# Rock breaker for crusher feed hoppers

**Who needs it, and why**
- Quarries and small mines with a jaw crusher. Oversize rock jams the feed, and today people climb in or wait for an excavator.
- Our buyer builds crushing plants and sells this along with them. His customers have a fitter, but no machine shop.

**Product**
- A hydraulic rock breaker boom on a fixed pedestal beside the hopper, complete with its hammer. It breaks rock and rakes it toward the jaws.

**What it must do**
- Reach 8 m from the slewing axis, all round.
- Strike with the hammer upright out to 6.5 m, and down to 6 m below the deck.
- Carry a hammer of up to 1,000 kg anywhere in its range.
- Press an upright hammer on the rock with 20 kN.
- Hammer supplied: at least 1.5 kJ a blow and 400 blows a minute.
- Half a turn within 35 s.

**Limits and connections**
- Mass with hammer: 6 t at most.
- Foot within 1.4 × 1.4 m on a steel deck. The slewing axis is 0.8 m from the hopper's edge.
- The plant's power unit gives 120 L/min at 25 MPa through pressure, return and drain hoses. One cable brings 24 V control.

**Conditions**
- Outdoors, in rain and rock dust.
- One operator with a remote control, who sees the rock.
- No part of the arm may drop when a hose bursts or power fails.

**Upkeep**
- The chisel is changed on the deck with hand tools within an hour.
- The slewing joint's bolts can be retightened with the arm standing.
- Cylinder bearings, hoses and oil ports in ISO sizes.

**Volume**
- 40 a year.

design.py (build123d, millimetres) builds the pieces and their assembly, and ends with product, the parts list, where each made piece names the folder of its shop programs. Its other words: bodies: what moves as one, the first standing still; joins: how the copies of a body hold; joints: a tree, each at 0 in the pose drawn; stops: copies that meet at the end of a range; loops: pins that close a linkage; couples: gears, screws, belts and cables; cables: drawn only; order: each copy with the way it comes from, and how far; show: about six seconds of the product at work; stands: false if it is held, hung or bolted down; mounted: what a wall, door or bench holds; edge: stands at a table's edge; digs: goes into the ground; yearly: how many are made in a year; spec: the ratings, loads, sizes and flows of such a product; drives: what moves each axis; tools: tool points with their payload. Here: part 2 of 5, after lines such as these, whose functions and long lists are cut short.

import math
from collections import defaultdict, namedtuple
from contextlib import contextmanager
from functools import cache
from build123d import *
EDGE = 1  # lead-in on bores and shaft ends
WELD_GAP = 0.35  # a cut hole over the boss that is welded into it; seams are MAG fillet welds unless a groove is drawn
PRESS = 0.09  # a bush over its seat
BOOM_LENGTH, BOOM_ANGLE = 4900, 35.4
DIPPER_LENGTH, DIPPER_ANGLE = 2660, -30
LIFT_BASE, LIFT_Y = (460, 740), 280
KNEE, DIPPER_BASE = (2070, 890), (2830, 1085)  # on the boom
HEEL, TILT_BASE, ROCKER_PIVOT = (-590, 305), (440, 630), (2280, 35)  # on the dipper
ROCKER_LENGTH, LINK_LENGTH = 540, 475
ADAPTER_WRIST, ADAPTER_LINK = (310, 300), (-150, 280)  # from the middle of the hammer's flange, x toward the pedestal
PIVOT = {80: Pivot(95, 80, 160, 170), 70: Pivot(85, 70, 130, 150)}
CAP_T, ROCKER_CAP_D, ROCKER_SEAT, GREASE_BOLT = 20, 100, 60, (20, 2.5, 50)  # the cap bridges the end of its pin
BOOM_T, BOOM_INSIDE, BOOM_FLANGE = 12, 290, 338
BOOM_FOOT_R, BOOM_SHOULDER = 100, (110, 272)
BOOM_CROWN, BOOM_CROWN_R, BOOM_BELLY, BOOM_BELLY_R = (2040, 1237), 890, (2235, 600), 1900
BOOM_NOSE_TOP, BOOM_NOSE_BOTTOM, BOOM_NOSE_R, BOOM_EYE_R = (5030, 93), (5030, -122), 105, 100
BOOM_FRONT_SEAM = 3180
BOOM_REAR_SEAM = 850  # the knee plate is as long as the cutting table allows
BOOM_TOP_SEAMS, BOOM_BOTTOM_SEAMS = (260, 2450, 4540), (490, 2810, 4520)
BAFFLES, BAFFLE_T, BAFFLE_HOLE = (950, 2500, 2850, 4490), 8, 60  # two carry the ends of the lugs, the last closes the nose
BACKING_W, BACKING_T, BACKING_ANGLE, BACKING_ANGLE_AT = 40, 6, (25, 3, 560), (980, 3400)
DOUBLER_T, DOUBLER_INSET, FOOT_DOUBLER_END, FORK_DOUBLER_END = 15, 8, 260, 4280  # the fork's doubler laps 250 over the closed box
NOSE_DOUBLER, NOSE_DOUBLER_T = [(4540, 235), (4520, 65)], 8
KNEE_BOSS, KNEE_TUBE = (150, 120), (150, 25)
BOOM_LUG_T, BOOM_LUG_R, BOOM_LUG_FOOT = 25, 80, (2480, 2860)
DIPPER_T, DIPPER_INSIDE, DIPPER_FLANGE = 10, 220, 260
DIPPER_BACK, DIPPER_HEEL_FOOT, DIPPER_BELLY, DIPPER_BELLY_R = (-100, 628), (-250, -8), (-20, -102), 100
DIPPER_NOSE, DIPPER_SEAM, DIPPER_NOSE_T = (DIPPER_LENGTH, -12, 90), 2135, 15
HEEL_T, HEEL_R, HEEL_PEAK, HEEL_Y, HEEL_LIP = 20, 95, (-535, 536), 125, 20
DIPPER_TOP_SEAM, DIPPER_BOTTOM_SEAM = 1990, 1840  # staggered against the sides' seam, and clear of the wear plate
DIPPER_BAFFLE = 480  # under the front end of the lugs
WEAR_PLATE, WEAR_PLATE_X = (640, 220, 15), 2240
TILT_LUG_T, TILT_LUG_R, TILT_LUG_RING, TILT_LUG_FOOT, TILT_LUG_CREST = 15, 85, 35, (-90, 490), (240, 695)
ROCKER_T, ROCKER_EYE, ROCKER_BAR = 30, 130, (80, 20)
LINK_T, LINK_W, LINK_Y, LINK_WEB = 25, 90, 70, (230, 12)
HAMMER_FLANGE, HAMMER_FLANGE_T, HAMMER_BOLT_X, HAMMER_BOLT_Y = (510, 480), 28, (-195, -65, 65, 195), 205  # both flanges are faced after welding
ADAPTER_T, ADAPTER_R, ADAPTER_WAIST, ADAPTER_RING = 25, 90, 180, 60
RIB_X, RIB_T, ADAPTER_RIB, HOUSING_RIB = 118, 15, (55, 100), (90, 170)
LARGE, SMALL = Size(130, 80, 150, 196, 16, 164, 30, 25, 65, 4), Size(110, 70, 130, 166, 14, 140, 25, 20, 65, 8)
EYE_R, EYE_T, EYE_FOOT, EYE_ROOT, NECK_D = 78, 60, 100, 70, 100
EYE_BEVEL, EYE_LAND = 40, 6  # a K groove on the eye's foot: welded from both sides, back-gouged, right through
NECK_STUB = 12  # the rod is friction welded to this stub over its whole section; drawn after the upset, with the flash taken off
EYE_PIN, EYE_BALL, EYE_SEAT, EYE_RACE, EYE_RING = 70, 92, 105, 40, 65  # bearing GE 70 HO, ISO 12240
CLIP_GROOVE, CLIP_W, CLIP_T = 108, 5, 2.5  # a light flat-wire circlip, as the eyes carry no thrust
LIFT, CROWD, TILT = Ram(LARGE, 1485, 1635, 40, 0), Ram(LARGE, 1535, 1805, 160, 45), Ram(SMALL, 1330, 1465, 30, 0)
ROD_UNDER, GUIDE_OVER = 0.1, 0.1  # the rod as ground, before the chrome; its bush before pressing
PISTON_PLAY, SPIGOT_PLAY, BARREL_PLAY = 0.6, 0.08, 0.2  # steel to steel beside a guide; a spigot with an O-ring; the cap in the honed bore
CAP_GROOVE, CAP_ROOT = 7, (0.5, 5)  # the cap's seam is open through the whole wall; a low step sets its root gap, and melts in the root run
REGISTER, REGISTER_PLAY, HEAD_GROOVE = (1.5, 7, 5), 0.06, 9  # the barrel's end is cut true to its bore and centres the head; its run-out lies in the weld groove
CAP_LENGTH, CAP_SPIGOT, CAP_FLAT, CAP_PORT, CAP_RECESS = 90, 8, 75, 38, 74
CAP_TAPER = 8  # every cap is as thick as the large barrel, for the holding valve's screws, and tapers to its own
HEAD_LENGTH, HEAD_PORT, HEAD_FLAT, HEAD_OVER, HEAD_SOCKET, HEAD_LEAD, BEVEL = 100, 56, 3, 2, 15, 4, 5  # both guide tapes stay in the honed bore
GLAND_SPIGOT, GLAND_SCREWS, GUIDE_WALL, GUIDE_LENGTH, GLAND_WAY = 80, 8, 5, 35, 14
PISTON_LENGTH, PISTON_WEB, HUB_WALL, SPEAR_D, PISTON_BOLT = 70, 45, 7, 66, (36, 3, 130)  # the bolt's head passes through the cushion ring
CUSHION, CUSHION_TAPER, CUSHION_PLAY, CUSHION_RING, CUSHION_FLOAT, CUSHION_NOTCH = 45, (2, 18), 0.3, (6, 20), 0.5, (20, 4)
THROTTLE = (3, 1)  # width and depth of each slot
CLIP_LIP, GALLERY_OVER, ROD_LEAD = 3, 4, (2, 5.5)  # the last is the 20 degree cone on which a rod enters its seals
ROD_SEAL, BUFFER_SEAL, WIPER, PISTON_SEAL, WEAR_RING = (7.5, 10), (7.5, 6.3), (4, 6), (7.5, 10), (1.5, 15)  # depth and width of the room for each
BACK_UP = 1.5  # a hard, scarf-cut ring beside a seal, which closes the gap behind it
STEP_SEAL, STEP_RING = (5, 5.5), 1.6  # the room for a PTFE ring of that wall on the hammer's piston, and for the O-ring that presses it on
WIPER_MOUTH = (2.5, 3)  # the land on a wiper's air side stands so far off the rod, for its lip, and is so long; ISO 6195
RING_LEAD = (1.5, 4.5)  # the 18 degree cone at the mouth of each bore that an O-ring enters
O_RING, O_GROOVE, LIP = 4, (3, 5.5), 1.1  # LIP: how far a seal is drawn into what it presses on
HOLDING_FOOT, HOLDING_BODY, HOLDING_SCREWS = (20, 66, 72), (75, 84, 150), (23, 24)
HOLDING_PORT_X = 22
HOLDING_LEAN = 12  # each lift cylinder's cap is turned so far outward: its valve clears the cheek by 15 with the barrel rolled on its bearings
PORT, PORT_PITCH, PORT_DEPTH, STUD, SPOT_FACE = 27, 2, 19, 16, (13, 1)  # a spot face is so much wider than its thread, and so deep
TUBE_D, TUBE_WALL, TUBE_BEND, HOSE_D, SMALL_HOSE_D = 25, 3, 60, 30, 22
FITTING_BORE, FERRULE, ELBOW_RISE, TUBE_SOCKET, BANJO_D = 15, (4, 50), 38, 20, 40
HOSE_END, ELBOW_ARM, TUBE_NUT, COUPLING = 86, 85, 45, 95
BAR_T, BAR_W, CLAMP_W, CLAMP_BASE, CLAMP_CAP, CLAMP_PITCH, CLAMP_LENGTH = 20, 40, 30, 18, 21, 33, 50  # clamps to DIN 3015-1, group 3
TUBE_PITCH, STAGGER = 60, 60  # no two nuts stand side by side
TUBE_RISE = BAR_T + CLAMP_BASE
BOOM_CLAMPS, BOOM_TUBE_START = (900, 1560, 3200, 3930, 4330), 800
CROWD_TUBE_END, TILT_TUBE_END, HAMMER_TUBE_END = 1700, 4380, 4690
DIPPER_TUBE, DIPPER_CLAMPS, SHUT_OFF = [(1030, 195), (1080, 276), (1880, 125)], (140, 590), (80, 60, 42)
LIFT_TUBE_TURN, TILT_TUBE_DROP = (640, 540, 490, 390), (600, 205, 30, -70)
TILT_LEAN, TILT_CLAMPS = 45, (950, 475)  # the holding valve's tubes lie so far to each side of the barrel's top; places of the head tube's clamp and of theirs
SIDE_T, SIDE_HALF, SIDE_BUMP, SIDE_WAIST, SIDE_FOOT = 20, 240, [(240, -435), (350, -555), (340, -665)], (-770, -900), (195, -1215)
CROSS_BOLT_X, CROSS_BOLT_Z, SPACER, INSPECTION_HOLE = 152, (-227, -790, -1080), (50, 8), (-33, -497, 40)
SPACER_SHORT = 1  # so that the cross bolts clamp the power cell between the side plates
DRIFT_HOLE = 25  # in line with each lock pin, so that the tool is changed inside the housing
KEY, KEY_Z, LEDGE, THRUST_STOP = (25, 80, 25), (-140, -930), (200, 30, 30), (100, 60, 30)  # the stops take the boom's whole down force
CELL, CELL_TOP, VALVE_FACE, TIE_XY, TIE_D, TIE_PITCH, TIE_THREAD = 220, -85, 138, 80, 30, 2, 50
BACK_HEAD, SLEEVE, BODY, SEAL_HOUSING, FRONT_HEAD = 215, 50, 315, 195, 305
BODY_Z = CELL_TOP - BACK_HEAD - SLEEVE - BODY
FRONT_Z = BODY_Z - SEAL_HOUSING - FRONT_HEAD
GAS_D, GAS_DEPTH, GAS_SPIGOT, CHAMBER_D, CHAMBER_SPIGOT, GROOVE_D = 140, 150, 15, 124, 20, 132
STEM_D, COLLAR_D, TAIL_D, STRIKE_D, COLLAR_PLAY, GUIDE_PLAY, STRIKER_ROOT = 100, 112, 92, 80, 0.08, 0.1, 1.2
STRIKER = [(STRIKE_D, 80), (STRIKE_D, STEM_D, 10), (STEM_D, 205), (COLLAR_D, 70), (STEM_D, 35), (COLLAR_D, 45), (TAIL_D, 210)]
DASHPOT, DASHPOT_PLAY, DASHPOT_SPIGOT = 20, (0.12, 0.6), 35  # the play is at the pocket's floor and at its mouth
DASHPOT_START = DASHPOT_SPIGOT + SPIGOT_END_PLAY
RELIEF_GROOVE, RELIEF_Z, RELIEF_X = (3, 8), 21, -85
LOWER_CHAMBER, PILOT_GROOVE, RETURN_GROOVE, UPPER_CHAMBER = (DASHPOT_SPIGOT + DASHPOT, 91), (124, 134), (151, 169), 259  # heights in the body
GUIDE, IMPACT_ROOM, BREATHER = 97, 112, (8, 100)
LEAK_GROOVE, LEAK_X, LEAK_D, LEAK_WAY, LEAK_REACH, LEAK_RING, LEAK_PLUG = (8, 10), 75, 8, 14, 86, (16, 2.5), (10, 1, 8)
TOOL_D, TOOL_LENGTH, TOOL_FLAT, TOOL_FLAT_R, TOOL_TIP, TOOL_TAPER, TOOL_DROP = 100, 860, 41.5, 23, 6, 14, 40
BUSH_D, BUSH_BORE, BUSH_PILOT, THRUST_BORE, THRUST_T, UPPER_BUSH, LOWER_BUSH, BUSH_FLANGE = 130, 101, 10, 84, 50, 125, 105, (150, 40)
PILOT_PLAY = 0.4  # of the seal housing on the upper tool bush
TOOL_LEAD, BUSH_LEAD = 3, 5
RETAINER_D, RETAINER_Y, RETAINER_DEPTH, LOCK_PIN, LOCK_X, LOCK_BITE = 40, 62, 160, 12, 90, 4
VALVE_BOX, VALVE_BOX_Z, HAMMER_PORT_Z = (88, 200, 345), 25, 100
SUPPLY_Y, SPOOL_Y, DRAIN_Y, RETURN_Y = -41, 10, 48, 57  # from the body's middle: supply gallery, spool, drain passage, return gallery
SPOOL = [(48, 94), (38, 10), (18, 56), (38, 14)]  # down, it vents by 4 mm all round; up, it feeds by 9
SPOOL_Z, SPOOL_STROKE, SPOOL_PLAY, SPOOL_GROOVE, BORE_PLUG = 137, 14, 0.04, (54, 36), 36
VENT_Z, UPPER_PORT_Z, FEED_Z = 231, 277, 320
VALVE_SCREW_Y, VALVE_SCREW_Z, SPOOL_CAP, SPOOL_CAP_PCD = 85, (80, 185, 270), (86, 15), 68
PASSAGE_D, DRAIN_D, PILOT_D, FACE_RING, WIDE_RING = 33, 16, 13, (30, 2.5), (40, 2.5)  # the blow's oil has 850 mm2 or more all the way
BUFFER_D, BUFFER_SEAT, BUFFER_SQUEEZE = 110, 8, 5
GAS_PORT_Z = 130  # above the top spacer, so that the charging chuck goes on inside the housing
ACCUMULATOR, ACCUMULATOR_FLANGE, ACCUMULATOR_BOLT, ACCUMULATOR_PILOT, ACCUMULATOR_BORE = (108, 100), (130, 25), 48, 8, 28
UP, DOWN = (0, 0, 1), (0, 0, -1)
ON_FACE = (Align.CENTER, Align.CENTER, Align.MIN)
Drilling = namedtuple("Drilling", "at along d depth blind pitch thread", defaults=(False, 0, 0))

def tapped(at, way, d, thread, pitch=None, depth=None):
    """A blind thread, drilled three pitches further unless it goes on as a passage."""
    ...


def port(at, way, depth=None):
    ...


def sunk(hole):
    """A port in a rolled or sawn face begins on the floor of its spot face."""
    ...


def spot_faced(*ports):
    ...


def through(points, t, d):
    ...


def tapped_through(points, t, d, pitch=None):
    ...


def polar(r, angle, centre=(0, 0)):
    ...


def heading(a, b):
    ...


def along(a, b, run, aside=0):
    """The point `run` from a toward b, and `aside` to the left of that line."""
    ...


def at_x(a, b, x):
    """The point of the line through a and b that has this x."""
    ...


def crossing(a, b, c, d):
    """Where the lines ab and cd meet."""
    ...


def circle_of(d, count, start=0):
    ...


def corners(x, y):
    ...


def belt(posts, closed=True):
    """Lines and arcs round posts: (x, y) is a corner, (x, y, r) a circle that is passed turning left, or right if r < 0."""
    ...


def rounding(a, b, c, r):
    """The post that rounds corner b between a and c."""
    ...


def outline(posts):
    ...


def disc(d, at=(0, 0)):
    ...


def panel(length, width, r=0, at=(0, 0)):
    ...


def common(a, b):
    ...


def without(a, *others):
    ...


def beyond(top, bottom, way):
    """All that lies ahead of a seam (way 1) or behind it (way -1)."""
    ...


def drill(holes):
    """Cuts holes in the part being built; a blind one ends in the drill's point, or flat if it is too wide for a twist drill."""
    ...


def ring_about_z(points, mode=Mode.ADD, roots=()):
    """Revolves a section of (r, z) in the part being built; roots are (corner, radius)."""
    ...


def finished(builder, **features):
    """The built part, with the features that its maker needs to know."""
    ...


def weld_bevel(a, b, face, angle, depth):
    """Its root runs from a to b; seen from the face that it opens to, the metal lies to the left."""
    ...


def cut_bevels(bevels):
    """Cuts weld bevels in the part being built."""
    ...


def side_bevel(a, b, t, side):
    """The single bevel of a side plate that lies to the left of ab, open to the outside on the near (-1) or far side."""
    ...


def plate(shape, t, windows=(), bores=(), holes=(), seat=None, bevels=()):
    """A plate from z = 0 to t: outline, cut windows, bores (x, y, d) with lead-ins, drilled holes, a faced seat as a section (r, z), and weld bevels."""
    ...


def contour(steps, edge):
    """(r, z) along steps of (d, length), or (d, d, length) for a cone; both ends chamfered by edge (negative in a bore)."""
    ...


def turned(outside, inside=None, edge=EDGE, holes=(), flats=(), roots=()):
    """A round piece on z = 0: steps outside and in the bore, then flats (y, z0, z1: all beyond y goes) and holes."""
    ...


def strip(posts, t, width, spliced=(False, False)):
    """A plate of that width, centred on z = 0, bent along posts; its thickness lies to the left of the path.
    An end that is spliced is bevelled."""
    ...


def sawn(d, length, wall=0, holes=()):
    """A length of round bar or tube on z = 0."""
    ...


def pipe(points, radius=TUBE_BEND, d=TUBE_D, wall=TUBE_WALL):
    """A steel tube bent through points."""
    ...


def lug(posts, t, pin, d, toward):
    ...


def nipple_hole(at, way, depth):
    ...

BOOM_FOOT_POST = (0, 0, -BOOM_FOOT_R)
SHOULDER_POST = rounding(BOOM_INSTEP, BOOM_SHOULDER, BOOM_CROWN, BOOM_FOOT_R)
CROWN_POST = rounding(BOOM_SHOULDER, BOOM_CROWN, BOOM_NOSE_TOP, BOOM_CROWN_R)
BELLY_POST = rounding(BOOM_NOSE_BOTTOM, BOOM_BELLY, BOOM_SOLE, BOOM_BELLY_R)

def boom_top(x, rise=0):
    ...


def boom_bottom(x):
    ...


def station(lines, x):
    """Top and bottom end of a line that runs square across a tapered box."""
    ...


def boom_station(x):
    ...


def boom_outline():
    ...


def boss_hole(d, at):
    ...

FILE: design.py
def make_boom_nose_side():
    with BuildSketch() as shape:
        add(common(boom_outline(), beyond(*boom_station(BOOM_FRONT_SEAM), 1)))
        add(disc(2 * BOOM_EYE_R, (BOOM_LENGTH, 0)))
    return plate(shape.sketch, BOOM_T, [boss_hole(PIVOT[80].fork, (BOOM_LENGTH, 0))])


def make_boom_foot_wrap():
    return strip([boom_bottom(BOOM_BOTTOM_SEAMS[0]), BOOM_FOOT_POST, SHOULDER_POST, boom_top(BOOM_TOP_SEAMS[0])], BOOM_T, BOOM_FLANGE, (True, True))


def make_boom_knee_top():
    return strip([boom_top(BOOM_TOP_SEAMS[0]), CROWN_POST, boom_top(BOOM_TOP_SEAMS[1])], BOOM_T, BOOM_FLANGE, (True, True))


def make_boom_nose_top():
    return strip([boom_top(x) for x in BOOM_TOP_SEAMS[1:]], BOOM_T, BOOM_FLANGE, (True, False))


def make_boom_knee_bottom():
    return strip([boom_bottom(BOOM_BOTTOM_SEAMS[1]), BELLY_POST, boom_bottom(BOOM_BOTTOM_SEAMS[0])], BOOM_T, BOOM_FLANGE, (True, True))


def make_boom_nose_bottom():
    return strip([boom_bottom(x) for x in BOOM_BOTTOM_SEAMS[:0:-1]], BOOM_T, BOOM_FLANGE, (False, True))


def baffle(ends, width, hole):
    """A plate across a box, with a vent in its middle."""
    return plate(panel(math.dist(*ends) - WELD_GAP, width), BAFFLE_T, [disc(hole)])


def make_boom_rear_baffle():
    return baffle(boom_station(BAFFLES[0]), BOOM_INSIDE, BAFFLE_HOLE)


def make_boom_knee_baffle():
    return baffle(boom_station(BAFFLES[1]), BOOM_INSIDE, BAFFLE_HOLE)


def make_boom_front_baffle():
    return baffle(boom_station(BAFFLES[2]), BOOM_INSIDE, BAFFLE_HOLE)


def make_boom_end_plate():
    return baffle(boom_station(BAFFLES[3]), BOOM_INSIDE, 10)


def backing_strip(seam):
    return plate(panel(math.dist(*boom_station(seam)) - 10, BACKING_W), BACKING_T)


def make_rear_backing_strip():
    return backing_strip(BOOM_REAR_SEAM)


def make_front_backing_strip():
    return backing_strip(BOOM_FRONT_SEAM)


def make_boom_flange_backing():
    return plate(panel(BACKING_W, BOOM_INSIDE), BACKING_T)


def make_backing_angle():
    leg, t, length = BACKING_ANGLE
    with BuildPart() as piece:
        extrude(outline([(0, 0), (leg, 0), (leg, t), (t, t), (t, leg), (0, leg)]), amount=length, dir=UP)
    return piece.part


def make_knee_tube():
    return sawn(KNEE_TUBE[0], 2 * (LIFT_Y - EYE_RING / 2 - KNEE_BOSS[1]), KNEE_TUBE[1])


def inset_ends(x):
    """The ends of a doubler's edge across the boom, with room for the seams under the top and bottom plates."""
    top, bottom = boom_station(x)
    return along(top, bottom, DOUBLER_INSET), along(bottom, top, DOUBLER_INSET)


def make_foot_doubler():
    r = DOUBLER_INSET - BOOM_FOOT_R
    return plate(outline([(0, 0, r), (*SHOULDER_POST[:2], r), *inset_ends(FOOT_DOUBLER_END)]), BOOM_T, [boss_hole(PIVOT[80].boss, (0, 0))])


def make_fork_doubler():
    """Carries the fork's load back into the closed box."""
    return plate(outline([(BOOM_LENGTH, 0, BOOM_EYE_R), inset_ends(BOOM_LENGTH - BOOM_EYE_R)[0], *inset_ends(FORK_DOUBLER_END), inset_ends(BOOM_LENGTH - BOOM_EYE_R)[1]]),
                 DOUBLER_T, [boss_hole(PIVOT[80].fork, (BOOM_LENGTH, 0))])


def make_nose_doubler():
    return plate(outline([(BOOM_LENGTH, 0, BOOM_EYE_R), *NOSE_DOUBLER]), NOSE_DOUBLER_T, [boss_hole(PIVOT[80].fork, (BOOM_LENGTH, 0))])


BOOM_SLOPE = heading(BOOM_CROWN, BOOM_NOSE_TOP)


def make_boom_lug():
    return lug([*(boom_top(x, BOOM_T) for x in BOOM_LUG_FOOT), (*DIPPER_BASE, BOOM_LUG_R)], BOOM_LUG_T, DIPPER_BASE, EYE_PIN, BOOM_SLOPE + 200)


# ---------------------------------------------------------------- dipper
DIPPER_NOSE_POST = (*DIPPER_NOSE[:2], -DIPPER_NOSE[2])
DIPPER_TOP = belt([DIPPER_BACK, DIPPER_NOSE_POST], closed=False)[0]
DIPPER_BOTTOM = (DIPPER_BELLY, (DIPPER_LENGTH, DIPPER_BELLY[1]))
DIPPER_SLOPE = heading(*DIPPER_TOP)
DIPPER_BELLY_POST = rounding(*DIPPER_BOTTOM[::-1], DIPPER_HEEL_FOOT, DIPPER_BELLY_R)
WRIST_SEAM = (at_x(*DIPPER_TOP, DIPPER_SEAM), at_x(*DIPPER_BOTTOM, DIPPER_SEAM))
WRAP_SEAMS = (at_x(*DIPPER_TOP, DIPPER_TOP_SEAM), at_x(*DIPPER_BOTTOM, DIPPER_BOTTOM_SEAM))


def dipper_top(x, rise=0):
    return polar(rise, DIPPER_SLOPE + 90, at_x(*DIPPER_TOP, x))


def dipper_side(side):
    """It is spliced at both ends; at the heel the end plate backs the seam."""
    top, bottom = WRIST_SEAM
    shape = outline([DIPPER_BACK, top, bottom, DIPPER_BELLY_POST, DIPPER_HEEL_FOOT])
    bevels = [side_bevel(*seam, DIPPER_T, side) for seam in ((bottom, top), (DIPPER_BACK, DIPPER_HEEL_FOOT))]
    return plate(shape, DIPPER_T, [boss_hole(PIVOT[80].boss, (0, 0))], bevels=bevels)


def make_dipper_side():
    return dipper_side(-1)


def make_far_dipper_side():
    return dipper_side(1)


def make_dipper_side_backing():
    return plate(panel(math.dist(*WRIST_SEAM) - 12, BACKING_W), BACKING_T)


def make_dipper_flange_backing():
    return plate(panel(BACKING_W, DIPPER_INSIDE), BACKING_T)


def make_dipper_nose_side():
    windows = [boss_hole(PIVOT[70].boss, point) for point in (ROCKER_PIVOT, (DIPPER_LENGTH, 0))]
    return plate(outline([WRIST_SEAM[0], DIPPER_NOSE_POST, WRIST_SEAM[1]]), DIPPER_NOSE_T, windows)


def make_heel_plate():
    return plate(outline([DIPPER_BACK, HEEL_PEAK, (*HEEL, HEEL_R), DIPPER_HEEL_FOOT]), HEEL_T, [boss_hole(PIVOT[70].fork, HEEL)])


def make_heel_roof():
    return strip([along(HEEL_PEAK, DIPPER_BACK, -HEEL_LIP), DIPPER_BACK], DIPPER_T, DIPPER_FLANGE, (False, True))


def make_dipper_top():
    return strip([DIPPER_BACK, WRAP_SEAMS[0]], DIPPER_T, DIPPER_FLANGE, (False, True))


def make_dipper_nose_wrap():
    return strip([WRAP_SEAMS[0], DIPPER_NOSE_POST, WRAP_SEAMS[1]], DIPPER_T, DIPPER_FLANGE, (True, True))


def make_dipper_bottom():
    return strip([WRAP_SEAMS[1], DIPPER_BELLY_POST, DIPPER_HEEL_FOOT], DIPPER_T, DIPPER_FLANGE, (True, False))


def make_dipper_end_plate():
    return baffle((DIPPER_BACK, DIPPER_HEEL_FOOT), DIPPER_INSIDE, 10)


def make_dipper_baffle():
    return baffle(station((DIPPER_TOP, DIPPER_BOTTOM), DIPPER_BAFFLE), DIPPER_INSIDE, BAFFLE_HOLE)


def make_wear_plate():
    return plate(panel(*WEAR_PLATE[:2], 30), WEAR_PLATE[2])


def make_dipper_lug():
    rear, front = (dipper_top(x, DIPPER_T) for x in TILT_LUG_FOOT)
    shape = outline([rear, front, (*TILT_BASE, TILT_LUG_R), TILT_LUG_CREST, polar(15, 90, rear)])
    return plate(shape, TILT_LUG_T, [disc(EYE_PIN + 4, TILT_BASE)])


# ---------------------------------------------------------------- tilt linkage and adapter
def tie_bar(length, width, t, boss):
    """A flat bar between two bosses, at x = 0 and x = length."""
    return plate(without(panel(length, width, at=(length / 2, 0)), boss_hole(boss, (0, 0)), boss_hole(boss, (length, 0))), t)


def make_rocker_bar():
    return tie_bar(ROCKER_LENGTH, *ROCKER_BAR, ROCKER_EYE)


def make_rocker_eye():
    return turned([(ROCKER_EYE, ROCKER_T)], [(ROCKER_SEAT, ROCKER_T)])


def make_link_side():
    return tie_bar(LINK_LENGTH, LINK_W, LINK_T, PIVOT[70].boss)


def make_link_web():
    return plate(panel(LINK_WEB[0], 2 * LINK_Y), LINK_WEB[1])


ADAPTER_FLOOR = 2 * HAMMER_FLANGE_T
HAMMER_BOLTS = [(x, way * HAMMER_BOLT_Y) for x in HAMMER_BOLT_X for way in (1, -1)]


def make_adapter_base():
    return plate(panel(*HAMMER_FLANGE, 20), HAMMER_FLANGE_T, holes=tapped_through(HAMMER_BOLTS, HAMMER_FLANGE_T, 24))


def adapter_outline():
    half = HAMMER_FLANGE[0] / 2 - 15
    return outline([(-half, ADAPTER_FLOOR), (half + 10, ADAPTER_FLOOR), (*ADAPTER_WRIST, ADAPTER_R), (*ADAPTER_LINK, ADAPTER_R)])


def make_adapter_cheek():
    return plate(adapter_outline(), ADAPTER_T, [boss_hole(PIVOT[70].fork, p) for p in (ADAPTER_WRIST, ADAPTER_LINK)])


def make_adapter_doubler():
    shape = without(adapter_outline(), panel(2 * HAMMER_FLANGE[0], 2 * ADAPTER_WAIST))
    return plate(shape, DOUBLER_T, [boss_hole(PIVOT[70].fork, p) for p in (ADAPTER_WRIST, ADAPTER_LINK)])


def rib(width, height):
    return plate(outline([(0, 12), (12, 0), (width, 0), (width, 15), (15, height), (0, height)]), RIB_T)


def make_adapter_rib():
    return rib(*ADAPTER_RIB)


# ---------------------------------------------------------------- cylinders
BARREL_START = EYE_FOOT + CAP_LENGTH


def head_start(ram):
    return ram.front - ram.size.nose - ram.size.flange - HEAD_LENGTH


def stroke(ram):
    return head_start(ram) + HEAD_LENGTH - GLAND_SPIGOT - PISTON_LENGTH - ram.stop - BARREL_START - CAP_SPIGOT


def rod_length(ram):
    return ram.closed - EYE_FOOT - ram.neck - BARREL_START - CAP_SPIGOT - PISTON_WEB


def make_cylinder_eye():
    """A shoulder and a circlip hold the spherical bearing; the foot points to +x, and is bevelled from both faces."""
    shoulder, groove = (EYE_T - EYE_RACE) / 2, CLIP_T + 0.2
    shape = outline([(0, 0, EYE_R), (EYE_FOOT, -EYE_ROOT / 2), (EYE_FOOT, EYE_ROOT / 2)])
    holes = [nipple_hole((0, EYE_R, EYE_T / 2), (0, -1, 0), EYE_R - EYE_SEAT / 2 + 3)]
    seat = [(EYE_SEAT - 8, shoulder), (EYE_SEAT, EYE_RACE), (CLIP_GROOVE, groove), (EYE_SEAT, shoulder - groove)]
    bevels = [weld_bevel(*((EYE_FOOT, way * y, (EYE_T + way * EYE_LAND) / 2) for y in (-EYE_ROOT / 2, EYE_ROOT / 2)),
                         (0, 0, way), EYE_BEVEL, (EYE_T - EYE_LAND) / 2) for way in (1, -1)]
    with BuildPart() as piece:
        extrude(shape, amount=EYE_T, dir=UP)
        cut_bevels(bevels)
        ring_about_z([(0, 0), *contour(seat, 0)[:-1], *contour(seat, -EDGE)[-2:], (0, EYE_T)], Mode.SUBTRACT)
        drill(holes)
    return finished(piece, shape=shape, t=EYE_T, seat=seat, holes=holes, bevels=bevels)


def hub(size):
    return size.rod + 2 * HUB_WALL


def cushion_pocket(d):
    """From its mouth: the lip and the groove of a circlip, and the room in which the ring for a spigot of diameter d floats."""
    room = d + 2 * (CUSHION_RING[0] + CUSHION_FLOAT)
    return [(room, CLIP_LIP), (room + CLIP_GROOVE - EYE_SEAT, CLIP_T + 0.2), (room, CUSHION_RING[1] + CUSHION_FLOAT - 0.2)]


POCKET = sum(length for _, length in cushion_pocket(0))
GUIDE_START = CUSHION + 1


def cushion_ring(d):
    """The face with the throttle slots lies on the seat; the notched one lies toward the circlip."""
    (wall, length), (width, depth) = CUSHION_RING, CUSHION_NOTCH
    ring = turned([(d + 2 * wall, length)], [(d + CUSHION_PLAY, length)])
    with BuildPart() as piece:
        add(ring)
        with Locations((0, 0, length - depth)):
            Box(width, 2 * d, depth, align=ON_FACE, mode=Mode.SUBTRACT)
        Box(2 * d, *THROTTLE, align=ON_FACE, mode=Mode.SUBTRACT)
    return finished(piece, **ring.features)


def make_cap_cushion_ring():
    return cushion_ring(SPEAR_D)


def make_large_cushion_ring():
    return cushion_ring(hub(LARGE))


def make_small_cushion_ring():
    return cushion_ring(hub(SMALL))


def cylinder_cap(size, holes):
    """The port lies on a flat toward +y, and opens into the recess behind the cushion ring, which takes the piston's spear and bolt."""
    length, root, gap = CAP_LENGTH + CAP_SPIGOT, size.bore + 2 * CAP_ROOT[0], CAP_ROOT[1]
    outside = [(LARGE.tube, CAP_LENGTH - gap - CAP_GROOVE - CAP_TAPER), (LARGE.tube, size.tube, CAP_TAPER),
               (size.tube, root, CAP_GROOVE), (root, gap), (size.bore - BARREL_PLAY, CAP_SPIGOT)]
    inside = [(0, length - CAP_RECESS), (SPEAR_D + GALLERY_OVER, CAP_RECESS - POCKET), *cushion_pocket(SPEAR_D)[::-1]]
    return turned(outside, inside, holes=holes, flats=[(size.flat, 0, CAP_FLAT)])


def ring_bore(d, length, mouth):
    """Steps of a bore that an O-ring enters from below (mouth -1) or from above."""
    wide, lead = d + 2 * RING_LEAD[0], RING_LEAD[1]
    return [(d, length - lead), (d, wide, lead)] if mouth > 0 else [(wide, d, lead), (d, length - lead)]


def register(size):
    return size.tube - 2 * REGISTER[0]


def cylinder_head(size):
    """It is centred on the barrel's register and welded in a groove; then its seat is finished in line with the honed bore.
    One cone leads the piston's seal into that bore, and one the gland's O-ring into the seat."""
    flat = size.head / 2 - HEAD_FLAT
    holes = [tapped((*p, HEAD_LENGTH), DOWN, size.screw, 2 * size.screw + 4) for p in circle_of(size.pcd, GLAND_SCREWS, 22.5)]
    holes.append(port((0, flat, HEAD_PORT), (0, -1, 0), flat - size.bore / 2 + 3))
    outside = [(size.head - 2 * BEVEL, size.head, BEVEL), (size.head, HEAD_LENGTH - BEVEL)]
    root, seat = size.tube + 2 * EDGE, size.bore + HEAD_OVER
    inside = [(root + 2 * HEAD_GROOVE, root, HEAD_GROOVE), (register(size) + REGISTER_PLAY, HEAD_SOCKET - HEAD_GROOVE), (size.bore, seat, HEAD_LEAD),
              *ring_bore(seat, HEAD_LENGTH - HEAD_SOCKET - HEAD_LEAD, 1)]
    return turned(outside, inside, holes=holes, flats=[(flat, 0, HEAD_PORT + BANJO_D / 2 + BEVEL)])


def grooved(d, length, grooves, way):
    """Steps of a face of diameter d with grooves (start, (depth, width)); way is 1 in a bore, -1 outside."""
    steps, z = [], 0
    for start, (depth, width) in grooves:
        steps += [(d, start - z), (d + way * 2 * depth, width)]
        z = start + width
    return [*steps, (d, length - z)]


def backed(groove, rings=1):
    """A seal's groove, widened for its back-up rings."""
    return groove[0], groove[1] + rings * BACK_UP


def wiper_mouth(d):
    return d + 2 * WIPER_MOUTH[0], WIPER_MOUTH[1]


def gland_grooves(size):
    """Where buffer seal, rod seal and wiper begin, from the gland's inner end."""
    first, length = GUIDE_START + GUIDE_LENGTH + 5, GLAND_SPIGOT + size.flange + size.nose
    return [(first, BUFFER_SEAL), (first + 12, backed(ROD_SEAL)), (length - WIPER_MOUTH[1] - WIPER[1], WIPER)]


GLAND_O_RING = 58
SPIGOT_GROOVE = (O_GROOVE[0] - SPIGOT_PLAY / 2, O_GROOVE[1])
PISTON_GROOVES = [(7, WEAR_RING), (28, backed(PISTON_SEAL, 2)), (48, WEAR_RING)]
PISTON_O_RING = 12


def gland(size):
    """Oil comes from the head's port by a groove and cross holes into the gallery behind the cushion ring.
    The small gland's wall, which stops the piston, has no room for the groove: it has a hole for each screw, so one always lies under the port."""
    length, bushed, gallery = GLAND_SPIGOT + size.flange + size.nose, GUIDE_START + GUIDE_LENGTH, GUIDE_START - POCKET
    d = size.bore + HEAD_OVER - SPIGOT_PLAY
    feed = [(POCKET, (GALLERY_OVER, gallery))] if size.ways < GLAND_SCREWS else []
    mouths = d / 2 - GALLERY_OVER if feed else d / 2
    outside = [*grooved(d, GLAND_SPIGOT, [*feed, (GLAND_O_RING, backed(SPIGOT_GROOVE))], -1),
               (size.head, size.flange), (size.rod + 36, size.nose)]
    inside = [*cushion_pocket(hub(size)), (hub(size) + GALLERY_OVER, gallery), (size.rod + 2 * GUIDE_WALL, GUIDE_LENGTH),
              *grooved(size.rod + PISTON_PLAY, length - bushed, [(z - bushed, (depth - PISTON_PLAY / 2, width)) for z, (depth, width) in gland_grooves(size)], 1)[:-1],
              wiper_mouth(size.rod)]
    holes = [Drilling((*p, GLAND_SPIGOT + size.flange), DOWN, size.screw + 1.5, size.flange) for p in circle_of(size.pcd, GLAND_SCREWS, 22.5)]
    holes += [Drilling((*polar(mouths, angle), POCKET + gallery / 2), (*polar(-1, angle), 0), GLAND_WAY, (size.bore - hub(size)) / 2)
              for angle in range(0, 360, 360 // size.ways)]
    return turned(outside, inside, holes=holes)


def guide_bush(size):
    return turned([(size.rod + 2 * GUIDE_WALL + PRESS, GUIDE_LENGTH)], [(size.rod + GUIDE_OVER, GUIDE_LENGTH)])


def cylinder_piston(ram):
    """The spear behind it and the hub ahead of it are the cushions' spigots. The hub takes the rod's end, with an O-ring round it."""
    size, socket, (less, taper) = ram.size, PISTON_LENGTH + ram.stop + CUSHION - PISTON_WEB, CUSHION_TAPER
    collar = [(size.bore - 2 * EDGE, ram.stop)] if ram.stop else []
    grooves = [(z, (depth - PISTON_PLAY / 2, width)) for z, (depth, width) in PISTON_GROOVES]
    outside = [(SPEAR_D - less, SPEAR_D, taper), (SPEAR_D, CUSHION - taper), *grooved(size.bore - PISTON_PLAY, PISTON_LENGTH, grooves, -1),
               *collar, (hub(size), CUSHION - taper), (hub(size), hub(size) - less, taper)]
    return turned(outside, [(PISTON_BOLT[0] + 1, CUSHION + PISTON_WEB), *grooved(size.rod, socket, [(PISTON_O_RING, O_GROOVE)], 1)])


def barrel(ram):
    """It is honed once its head and saddles are welded on; the cap follows."""
    length = head_start(ram) + HEAD_SOCKET - BARREL_START
    tube, d, (_, land, run_out) = ram.size.tube, register(ram.size), REGISTER
    return turned([(tube, length - run_out - land), (tube, d, run_out), (d, land)], [(ram.size.bore, length)], edge=0)


def rod(ram):
    """Its piston's end is faced, and has a cone for the seals."""
    d, (depth, lead) = ram.size.rod - ROD_UNDER, ROD_LEAD
    return turned([(d - 2 * depth, d, lead), (d, rod_length(ram) - lead)], edge=0, holes=[tapped((0, 0, 0), UP, PISTON_BOLT[0], 45, PISTON_BOLT[1])])


def rod_neck(ram):
    """Its stub has the rod's diameter, and runs out in a cone."""
    d, flare = ram.size.rod - ROD_UNDER, (NECK_D - ram.size.rod) / 4
    return turned([(d, NECK_STUB), (d, NECK_D, flare), (NECK_D, ram.neck - NECK_STUB - flare - EDGE), (NECK_D, NECK_D - 2 * EDGE, EDGE)], edge=0)


HOLDING_HOLES = [(x, CAP_PORT + z) for x, z in corners(*HOLDING_SCREWS)]


def holding_cap(size):
    """Its flat is the seat of a holding valve."""
    holes = [tapped((x, size.flat, z), (0, -1, 0), 8, 18) for x, z in HOLDING_HOLES]
    return cylinder_cap(size, [Drilling((0, size.flat, CAP_PORT), (0, -1, 0), 18, size.flat - SPEAR_D / 2 + 5), *holes])


def make_large_cap():
    return holding_cap(LARGE)


def make_small_cap():
    return holding_cap(SMALL)


def make_large_head():
    return cylinder_head(LARGE)


def make_small_head():
    return cylinder_head(SMALL)


def make_large_gland():
    return gland(LARGE)


def make_small_gland():
    return gland(SMALL)


def make_large_guide_bush():
    return guide_bush(LARGE)


def make_small_guide_bush():
    return guide_bush(SMALL)


def make_large_piston():
    return cylinder_piston(LIFT)


def make_dipper_piston():
    return cylinder_piston(CROWD)


def make_small_piston():
    return cylinder_piston(TILT)


def make_lift_barrel():
    return barrel(LIFT)


def make_dipper_barrel():
    return barrel(CROWD)


def make_tilt_barrel():
    return barrel(TILT)


def make_lift_rod():
    return rod(LIFT)


def make_dipper_rod():
    return rod(CROWD)


def make_tilt_rod():
    return rod(TILT)


def make_lift_neck():
    return rod_neck(LIFT)


def make_dipper_neck():
    return rod_neck(CROWD)


def make_tilt_neck():
    return rod_neck(TILT)


# ---------------------------------------------------------------- steel tubes and their seats
def head_tube_end(ram):
    """Height over the cylinder's axis, and place along it, of the tube's end in the head's elbow."""
    return ram.size.head / 2 - HEAD_FLAT + ELBOW_RISE, head_start(ram) + HEAD_PORT - TUBE_NUT + TUBE_SOCKET


HOLDING_FRONT = EYE_FOOT + CAP_PORT - HOLDING_FOOT[2] / 2 + HOLDING_BODY[2]
HOLDING_TUBE_END = HOLDING_FRONT + TUBE_NUT - TUBE_SOCKET


def lift_tube(side):
    """Down the front of the barrel, and round its outer side to the holding valve."""
    y, z = head_tube_end(LIFT)
    first, second, third, fourth = LIFT_TUBE_TURN
    x, half, valve = side * 110, 60, polar(y, 90 - side * HOLDING_LEAN)
    return pipe([(0, -y, z), (0, -y, first), (x, -half, second), (x, half, third), (*valve, fourth), (*valve, HOLDING_TUBE_END)])


def make_near_lift_tube():
    return lift_tube(1)


def make_far_lift_tube():
    return lift_tube(-1)


def make_dipper_cylinder_tube():
    return sawn(TUBE_D, head_tube_end(CROWD)[1] - HOLDING_TUBE_END, TUBE_WALL)


TILT_TUBE_RISE, TILT_TUBE_TOP = head_tube_end(TILT)


def make_tilt_head_tube():
    """Along the barrel's top, and up to the port of the holding valve."""
    y = head_tube_end(LIFT)[0]
    return pipe([(0, TILT_TUBE_RISE, TILT_TUBE_TOP), (0, TILT_TUBE_RISE, 700), (0, y, 600), (0, y, HOLDING_TUBE_END)])


def tilt_tube(side):
    """From the holding valve to the barrel's flank, then out and down beside the dipper."""
    drop, x, shoulder, end = TILT_TUBE_DROP
    y, flank = HOLDING_TOP + ELBOW_RISE, polar(TILT_TUBE_RISE, 90 - side * TILT_LEAN)
    leg = [polar(run, 45, (HOLDING_PORT_X, HOLDING_FRONT - 50)) for run in (TUBE_NUT - TUBE_SOCKET, 135)]
    return pipe([*((side * u, y, z) for u, z in leg), (*flank, 420), (*flank, drop - 60), (side * x, shoulder, drop), (side * x, end, drop)], radius=50)


def make_near_tilt_tube():
    return tilt_tube(1)


def make_far_tilt_tube():
    return tilt_tube(-1)


def saddle(ram):
    """Round a barrel's axis; it carries the clamp of one tube."""
    top = head_tube_end(ram)[0] - CLAMP_BASE
    shape = without(panel(CLAMP_LENGTH + 6, top, at=(0, top / 2)), disc(ram.size.tube))
    return plate(shape, CLAMP_W, holes=[tapped((x, top, CLAMP_W / 2), (0, -1, 0), 6, 14) for _, x in CLAMP_BOLTS])


def make_tube_saddle():
    return saddle(TILT)


def make_large_tube_saddle():
    return saddle(LIFT)


def boom_tube_point(x):
    return boom_top(x, BOOM_T + TUBE_RISE)


def boom_tube(start, end):
    """Along the boom's back, rolled over the knee."""
    start, finish = boom_tube_point(start), boom_tube_point(end)
    crown = crossing(start, boom_tube_point(BOOM_CLAMPS[0]), boom_tube_point(BOOM_CLAMPS[2]), finish)
    return pipe([(*p, 0) for p in (start, crown, finish)], radius=BOOM_CROWN_R + BOOM_T + TUBE_RISE)


def make_boom_hammer_tube():
    return boom_tube(BOOM_TUBE_START, HAMMER_TUBE_END)


def make_boom_tilt_tube():
    return boom_tube(BOOM_TUBE_START - 2 * STAGGER, TILT_TUBE_END)

def make_boom_dipper_tube():
    return sawn(TUBE_D, math.dist(boom_tube_point(BOOM_TUBE_START), boom_tube_point(CROWD_TUBE_END)), TUBE_WALL)


def make_dipper_hammer_tube():
    end = along(DIPPER_TUBE[2], DIPPER_TUBE[1], TUBE_NUT - TUBE_SOCKET)
    return pipe([(*p, 0) for p in (*DIPPER_TUBE[:2], end)])


CLAMP_BOLTS = [(0, way * CLAMP_PITCH / 2) for way in (1, -1)]
TUBE_ROWS = [(k - 2.5) * TUBE_PITCH for k in range(6)]


def make_clamp_bar():
    return plate(panel(BAR_W, len(TUBE_ROWS) * TUBE_PITCH), BAR_T, holes=tapped_through([(0, row + y) for row in TUBE_ROWS for _, y in CLAMP_BOLTS], BAR_T, 6))


def make_clamp_pad():
    return plate(panel(BAR_W, CLAMP_LENGTH + 6, 4), BAR_T, holes=tapped_through(CLAMP_BOLTS, BAR_T, 6))


# ---------------------------------------------------------------- hammer
TIES = corners(TIE_XY, TIE_XY)
CROSS_BOLTS = [(way * CROSS_BOLT_X, z) for z in CROSS_BOLT_Z for way in (1, -1)]
TIE_LENGTH = TIE_THREAD + SEAL_HOUSING + BODY + SLEEVE + BACK_HEAD + 35
PASSAGES = [(SUPPLY_Y, sum(LOWER_CHAMBER) / 2, PASSAGE_D), (SPOOL_Y, sum(PILOT_GROOVE) / 2, PILOT_D),
            (DRAIN_Y, sum(RETURN_GROOVE) / 2, DRAIN_D), (SPOOL_Y, UPPER_PORT_Z, PASSAGE_D)]  # supply, pilot, return, upper chamber
PASSAGE_ENDS = (30, 61, 35, 50)  # x at which each has opened into its groove
VALVE_SCREWS = [(way * VALVE_SCREW_Y, z) for z in VALVE_SCREW_Z for way in (1, -1)]
GAS_PORT = sunk(port((-CELL / 2, 0, GAS_PORT_Z), (1, 0, 0), (CELL - GAS_D) / 2 + 3))
ACCUMULATOR_PORT = Drilling((-CELL / 2, 0, PASSAGES[0][1]), (1, 0, 0), PASSAGE_D, (CELL - COLLAR_D) / 2)
ACCUMULATOR_SCREWS = corners(ACCUMULATOR_BOLT, ACCUMULATOR_BOLT)
SPIGOT_O_RING = 6
STEM_SEALS, STEM_LEAK = [(WIPER_MOUTH[1], WIPER), (14, ROD_SEAL), (29, STEP_SEAL)], 40  # from the lower end of each guide
TAIL_LEAK, TAIL_SEALS = 26, [(41, STEP_SEAL), (52, ROD_SEAL), (68, ROD_SEAL)]  # the last faces the gas
LEAK_AT = (LEAK_X, DRAIN_Y)


def make_hammer_side():
    half, bottom = SIDE_FOOT
    points = [(-SIDE_HALF, SIDE_WAIST[0]), (-half, SIDE_WAIST[1]), (-half, bottom), (half, bottom), (half, SIDE_WAIST[1]), *SIDE_BUMP[::-1]]
    points = [(-SIDE_HALF, 0), *points, (SIDE_HALF, 0)]
    posts = [points[0], *(rounding(*points[k - 1:k + 2], 50) for k in range(1, len(points) - 1)), points[-1]]
    windows = [disc(INSPECTION_HOLE[2], INSPECTION_HOLE[:2]), *(disc(33, p) for p in CROSS_BOLTS)]
    return plate(outline(posts), SIDE_T, windows + [disc(DRIFT_HOLE, (x, FRONT_Z + z)) for x, z in LOCK_PINS])


def make_hammer_flange():
    inner, outer = CELL / 2 - 10, HAMMER_FLANGE[1] / 2
    holes = through([(x, HAMMER_BOLT_Y) for x in HAMMER_BOLT_X], HAMMER_FLANGE_T, 26)
    return plate(panel(HAMMER_FLANGE[0], outer - inner, 20, (0, (outer + inner) / 2)), HAMMER_FLANGE_T, holes=holes)


def make_housing_rib():
    return rib(*HOUSING_RIB)


def make_housing_key():
    return plate(panel(*KEY[:2]), KEY[2])


def make_housing_ledge():
    return plate(panel(*LEDGE[:2]), LEDGE[2])


def make_housing_stop():
    return plate(panel(*THRUST_STOP[:2]), THRUST_STOP[2])


def make_spacer():
    return sawn(SPACER[0], CELL - SPACER_SHORT, SPACER[1])


def cell_block(length, inside, below=(), above=(), holes=(), front=CELL / 2):
    """A square block of the power cell on z = 0, with round spigots below and above it and a stepped bore."""
    start = sum(step[-1] for step in below)
    swing = 2 * math.hypot(front, CELL / 2)
    outer = contour([*below, (swing, length), *above], 0)
    if below:
        outer[:1] = contour(below, EDGE)[:2]
    if above:
        outer[-1:] = [(outer[-1][0], outer[-1][1] - EDGE), (outer[-1][0] - EDGE, outer[-1][1])]
    inner = contour(inside, -EDGE)
    with BuildPart() as piece:
        ring_about_z([*outer, *inner[::-1]])
        with Locations(((front - CELL / 2) / 2, 0, 0)):
            Box(front + CELL / 2, CELL, outer[-1][1], align=ON_FACE, mode=Mode.INTERSECT)
        drill(holes)
    return finished(piece, outer=outer, inner=inner, holes=holes, front=front, block=(start, start + length))


def tie_holes(top, length):
    return [Drilling((*p, top), DOWN, TIE_D + 1, length) for p in TIES]


def spigot(d, length, groove=backed(SPIGOT_GROOVE), more=()):
    return grooved(d - SPIGOT_PLAY, length, [(SPIGOT_O_RING, groove), *more], -1)


def ring_for(passage):
    return WIDE_RING if passage == PASSAGE_D else FACE_RING


def plugged(mouth, way, depth):
    """A leak oil way with a taper plug in its mouth."""
    d, pitch, length = LEAK_PLUG
    return [tapped(mouth, way, d, length + 2, pitch), Drilling(mouth, way, LEAK_D, depth, True)]


def face_seat(at, way, ring=FACE_RING):
    """The recess of an O-ring round a passage."""
    return Drilling(at, way, ring[0] + 2 * ring[1] + 0.5, 0.8 * ring[1])


def leak_ways(groove, face):
    """A plugged cross hole into the leak groove that begins at this height, and a hole that meets it from the joint face."""
    z = groove + LEAK_GROOVE[1] / 2
    return [*plugged((CELL / 2, DRAIN_Y, z), (-1, 0, 0), LEAK_REACH), Drilling((*LEAK_AT, face), UP if z > face else DOWN, LEAK_D, abs(z - face), True)]


RELIEF_WAYS = [plugged((-CELL / 2, 0, RELIEF_Z), (1, 0, 0), (CELL - CHAMBER_D) / 2 + 1), plugged((RELIEF_X, 0, 0), UP, PASSAGES[0][1])]
STEM_LEAK_WAYS = leak_ways(SEAL_HOUSING + DASHPOT_SPIGOT - GUIDE + STEM_LEAK, SEAL_HOUSING)
TAIL_LEAK_WAYS = leak_ways(TAIL_LEAK, CHAMBER_SPIGOT)


def make_back_head():
    """Holds the nitrogen."""
    holes = [*tie_holes(BACK_HEAD, BACK_HEAD), *spot_faced(GAS_PORT)]
    return cell_block(BACK_HEAD, [*ring_bore(GAS_D, GAS_DEPTH, -1), (0, BACK_HEAD - GAS_DEPTH - BUFFER_SEAT), (BUFFER_D + 1, BUFFER_SEAT)], holes=holes)


def make_piston_sleeve():
    """Guides the piston's tail, and parts the oil from the gas."""
    inside = grooved(TAIL_D + GUIDE_PLAY, CHAMBER_SPIGOT + SLEEVE + GAS_SPIGOT, [(TAIL_LEAK, LEAK_GROOVE), *TAIL_SEALS], 1)
    holes = tie_holes(CHAMBER_SPIGOT + SLEEVE, SLEEVE) + TAIL_LEAK_WAYS
    return cell_block(SLEEVE, inside, spigot(CHAMBER_D, CHAMBER_SPIGOT), spigot(GAS_D, GAS_SPIGOT, SPIGOT_GROOVE), holes)


def make_hammer_body():
    """From below: the dashpot, the supply chamber, the pilot groove, the return groove and the upper chamber.
    A hole from each end leads the seals' leak oil into the return passage."""
    bore, (low, high), back = COLLAR_D + COLLAR_PLAY, LOWER_CHAMBER, PASSAGES[2][1]
    grooves = [(a - high, ((GROOVE_D - bore) / 2, b - a)) for a, b in (PILOT_GROOVE, RETURN_GROOVE)]
    inside = [*ring_bore(CHAMBER_D, DASHPOT_START, -1), (*(COLLAR_D + play for play in DASHPOT_PLAY), low - DASHPOT_START), (GROOVE_D, high - low),
              *grooved(bore, UPPER_CHAMBER - high, grooves, 1), *ring_bore(CHAMBER_D, BODY - UPPER_CHAMBER, 1)]
    holes = tie_holes(BODY, BODY) + [tapped((VALVE_FACE, y, z), (-1, 0, 0), 16, 26) for y, z in VALVE_SCREWS]
    holes += [Drilling((VALVE_FACE, y, z), (-1, 0, 0), d, VALVE_FACE - end, True) for (y, z, d), end in zip(PASSAGES, PASSAGE_ENDS)]
    holes += [Drilling((*LEAK_AT, 0), UP, LEAK_WAY, back, True), Drilling((*LEAK_AT, BODY), DOWN, LEAK_WAY, BODY - back, True)]
    holes += [face_seat((*LEAK_AT, BODY), DOWN, LEAK_RING), *RELIEF_WAYS[0], *RELIEF_WAYS[1]]
    holes += [ACCUMULATOR_PORT, face_seat(*ACCUMULATOR_PORT[:2], WIDE_RING)]
    holes += [tapped((-CELL / 2, y, PASSAGES[0][1] + z), (1, 0, 0), 16, 28) for y, z in ACCUMULATOR_SCREWS]
    return cell_block(BODY, inside, holes=holes, front=VALVE_FACE)


def make_seal_housing():
    """Guides the piston's stem; the blow is struck just below its lower room, which breathes."""
    room = SEAL_HOUSING + DASHPOT_SPIGOT - GUIDE - BUSH_PILOT
    inside = [(BUSH_D + PILOT_PLAY, BUSH_PILOT), (IMPACT_ROOM, room), wiper_mouth(STEM_D),
              *grooved(STEM_D + GUIDE_PLAY, GUIDE, [*STEM_SEALS, (STEM_LEAK, LEAK_GROOVE)], 1)[1:]]
    relief = (RELIEF_Z - RELIEF_GROOVE[1] / 2, RELIEF_GROOVE)
    breather = Drilling((CELL / 2, 0, BREATHER[1]), (-1, 0, 0), BREATHER[0], (CELL - IMPACT_ROOM) / 2 + 1)
    holes = [*tie_holes(SEAL_HOUSING, SEAL_HOUSING), breather, *STEM_LEAK_WAYS, face_seat((*LEAK_AT, SEAL_HOUSING), DOWN, LEAK_RING)]
    return cell_block(SEAL_HOUSING, inside, above=spigot(CHAMBER_D, DASHPOT_SPIGOT, more=[relief]), holes=holes)


RETAINER_Z = FRONT_HEAD - RETAINER_DEPTH
LOCK_PINS = [(LOCK_X, RETAINER_Z - RETAINER_D / 2 - LOCK_PIN / 2 + LOCK_BITE), (BUSH_D / 2 + LOCK_PIN / 2 - LOCK_BITE, LOWER_BUSH / 2)]
TIE_THREADS = [tapped((*p, FRONT_HEAD), DOWN, TIE_D, TIE_THREAD + 4, TIE_PITCH) for p in TIES]
TOOL_NIPPLE = nipple_hole((-CELL / 2, 0, RETAINER_Z + 25), (1, 0, 0), (CELL - TOOL_D) / 2)  # between the tool's bushes


def make_front_head():
    upper = UPPER_BUSH - BUSH_PILOT
    holes = [*TIE_THREADS, TOOL_NIPPLE] + [Drilling((CELL / 2, way * RETAINER_Y, RETAINER_Z), (-1, 0, 0), RETAINER_D + 0.5, CELL) for way in (1, -1)]
    holes += [Drilling((x, CELL / 2, z), (0, -1, 0), LOCK_PIN, CELL) for x, z in LOCK_PINS]
    return cell_block(FRONT_HEAD, [(BUSH_D, LOWER_BUSH), (TOOL_D + 4, FRONT_HEAD - LOWER_BUSH - upper), (BUSH_D, upper)], holes=holes)


STRIKER_COLLAR, STRIKER_TAIL = (sum(step[-1] for step in steps) for steps in (STRIKER[:3], STRIKER[:-1]))


def make_hammer_piston():
    return turned(STRIKER, edge=2, roots=[((STEM_D / 2, STRIKER_COLLAR), STRIKER_ROOT), ((TAIL_D / 2, STRIKER_TAIL), STRIKER_ROOT)])


def make_upper_tool_bush():
    """Its shoulder takes the thrust of the tool."""
    return turned([(BUSH_D + PRESS, UPPER_BUSH)], [(BUSH_BORE, UPPER_BUSH - THRUST_T), (THRUST_BORE, THRUST_T)])


def lock_groove(at):
    return at - LOCK_PIN / 2 - 0.25, (LOCK_BITE + 0.3, LOCK_PIN + 0.5)


def make_lower_tool_bush():
    inside = [(BUSH_BORE + 2 * BUSH_LEAD, BUSH_BORE, BUSH_LEAD), (BUSH_BORE, BUSH_FLANGE[1] + LOWER_BUSH - 1 - BUSH_LEAD)]
    return turned([BUSH_FLANGE, *grooved(BUSH_D + PRESS, LOWER_BUSH - 1, [lock_groove(LOCK_PINS[1][1])], -1)], inside)


def make_retainer_pin():
    return turned(grooved(RETAINER_D, CELL, [lock_groove(CELL / 2 + LOCK_X)], -1), edge=2)


TOOL_SEAT = FRONT_HEAD + BUSH_PILOT - THRUST_T  # the tool's top when it is pressed home, in the front head
PISTON_REST = DASHPOT_SPIGOT - STRIKER_COLLAR  # the piston's face, from the body's foot
PISTON_ROOM = BODY - CHAMBER_SPIGOT - PISTON_REST - STRIKER_TAIL
IMPACT = FRONT_Z + TOOL_SEAT - BODY_Z - PISTON_REST  # the tool lifts the piston so far off its rest
# Each flat ends in coves a little wider than the pin, which beds in the upper one along a line 43 long, well inside its rim.
COVE_OFFSET = math.sqrt((TOOL_FLAT_R - RETAINER_D / 2) ** 2 - (TOOL_FLAT + TOOL_FLAT_R - RETAINER_Y) ** 2)  # of a cove's centre from the bedded pin's
TOOL_COVES = [TOOL_LENGTH - TOOL_SEAT + RETAINER_Z + run for run in (COVE_OFFSET - 4, TOOL_DROP - COVE_OFFSET)]


def make_tool():
    """A moil point on z = 0, with a flat for each retainer pin."""
    with BuildPart() as piece:
        Cylinder(TOOL_D / 2, TOOL_LENGTH, align=ON_FACE)
        chamfer(piece.edges().sort_by(Axis.Z)[-1], TOOL_LEAD)
        with PolarLocations(0, 4):
            with Locations(Plane((TOOL_TIP, 0, 0), x_dir=(0, 1, 0), z_dir=(polar(1, TOOL_TAPER)[0], 0, -polar(1, TOOL_TAPER)[1]))):
                Box(2 * TOOL_D, 6 * TOOL_D, TOOL_D, align=ON_FACE, mode=Mode.SUBTRACT)
        with BuildSketch(Plane.YZ):
            with Locations(*((way * (TOOL_FLAT + TOOL_D / 2), sum(TOOL_COVES) / 2) for way in (1, -1))):
                RectangleRounded(TOOL_D, TOOL_COVES[1] - TOOL_COVES[0] + 2 * TOOL_FLAT_R, TOOL_FLAT_R)
        extrude(amount=TOOL_D, both=True, mode=Mode.SUBTRACT)
    return piece.part


def make_tie_rod():
    return sawn(TIE_D, TIE_LENGTH)


VALVE_BOX_TOP = VALVE_BOX_Z + VALVE_BOX[2]
SPOOL_STEP = SPOOL_Z + SPOOL[0][1] + SPOOL_STROKE  # it stops the spool's shoulder
SPOOL_GROOVES = [(z - SPOOL_GROOVE[1] / 2, z + SPOOL_GROOVE[1] / 2) for z in (UPPER_PORT_Z, FEED_Z)]
SPOOL_BORES = [d + SPOOL_PLAY for d, _ in SPOOL[:2]]
TO_GROOVE = SPOOL_GROOVE[0] / 2 - 7  # a passage ends this far from the spool's axis
BOX_PASSAGES = [(y - SPOOL_Y, z, d) for y, z, d in PASSAGES]
BOX_SCREWS = [(y - SPOOL_Y, z) for y, z in VALVE_SCREWS]
BOX_PORTS = [(y - SPOOL_Y, HAMMER_PORT_Z) for y in (SUPPLY_Y, RETURN_Y)]
BOX_SIDES = [way * VALVE_BOX[1] / 2 - SPOOL_Y for way in (-1, 1)]


def gallery(plug_d, y, end, side, z, short):
    """A plugged hole down the valve box to `end`, and one from its side that crosses it at z and stops `short` of the spool's axis."""
    return [sunk(tapped((0, y, VALVE_BOX_TOP), DOWN, plug_d, PORT_DEPTH, PORT_PITCH, VALVE_BOX_TOP - end)),
            sunk(tapped((0, side, z), (0, -math.copysign(1, side), 0), plug_d, PORT_DEPTH, PORT_PITCH, abs(side) - short))]


SUPPLY_GALLERY = gallery(BORE_PLUG, BOX_PORTS[0][0], LOWER_CHAMBER[0], BOX_SIDES[0], FEED_Z, TO_GROOVE)
RETURN_GALLERY = gallery(PORT, BOX_PORTS[1][0], HAMMER_PORT_Z, BOX_SIDES[1], VENT_Z, 0)
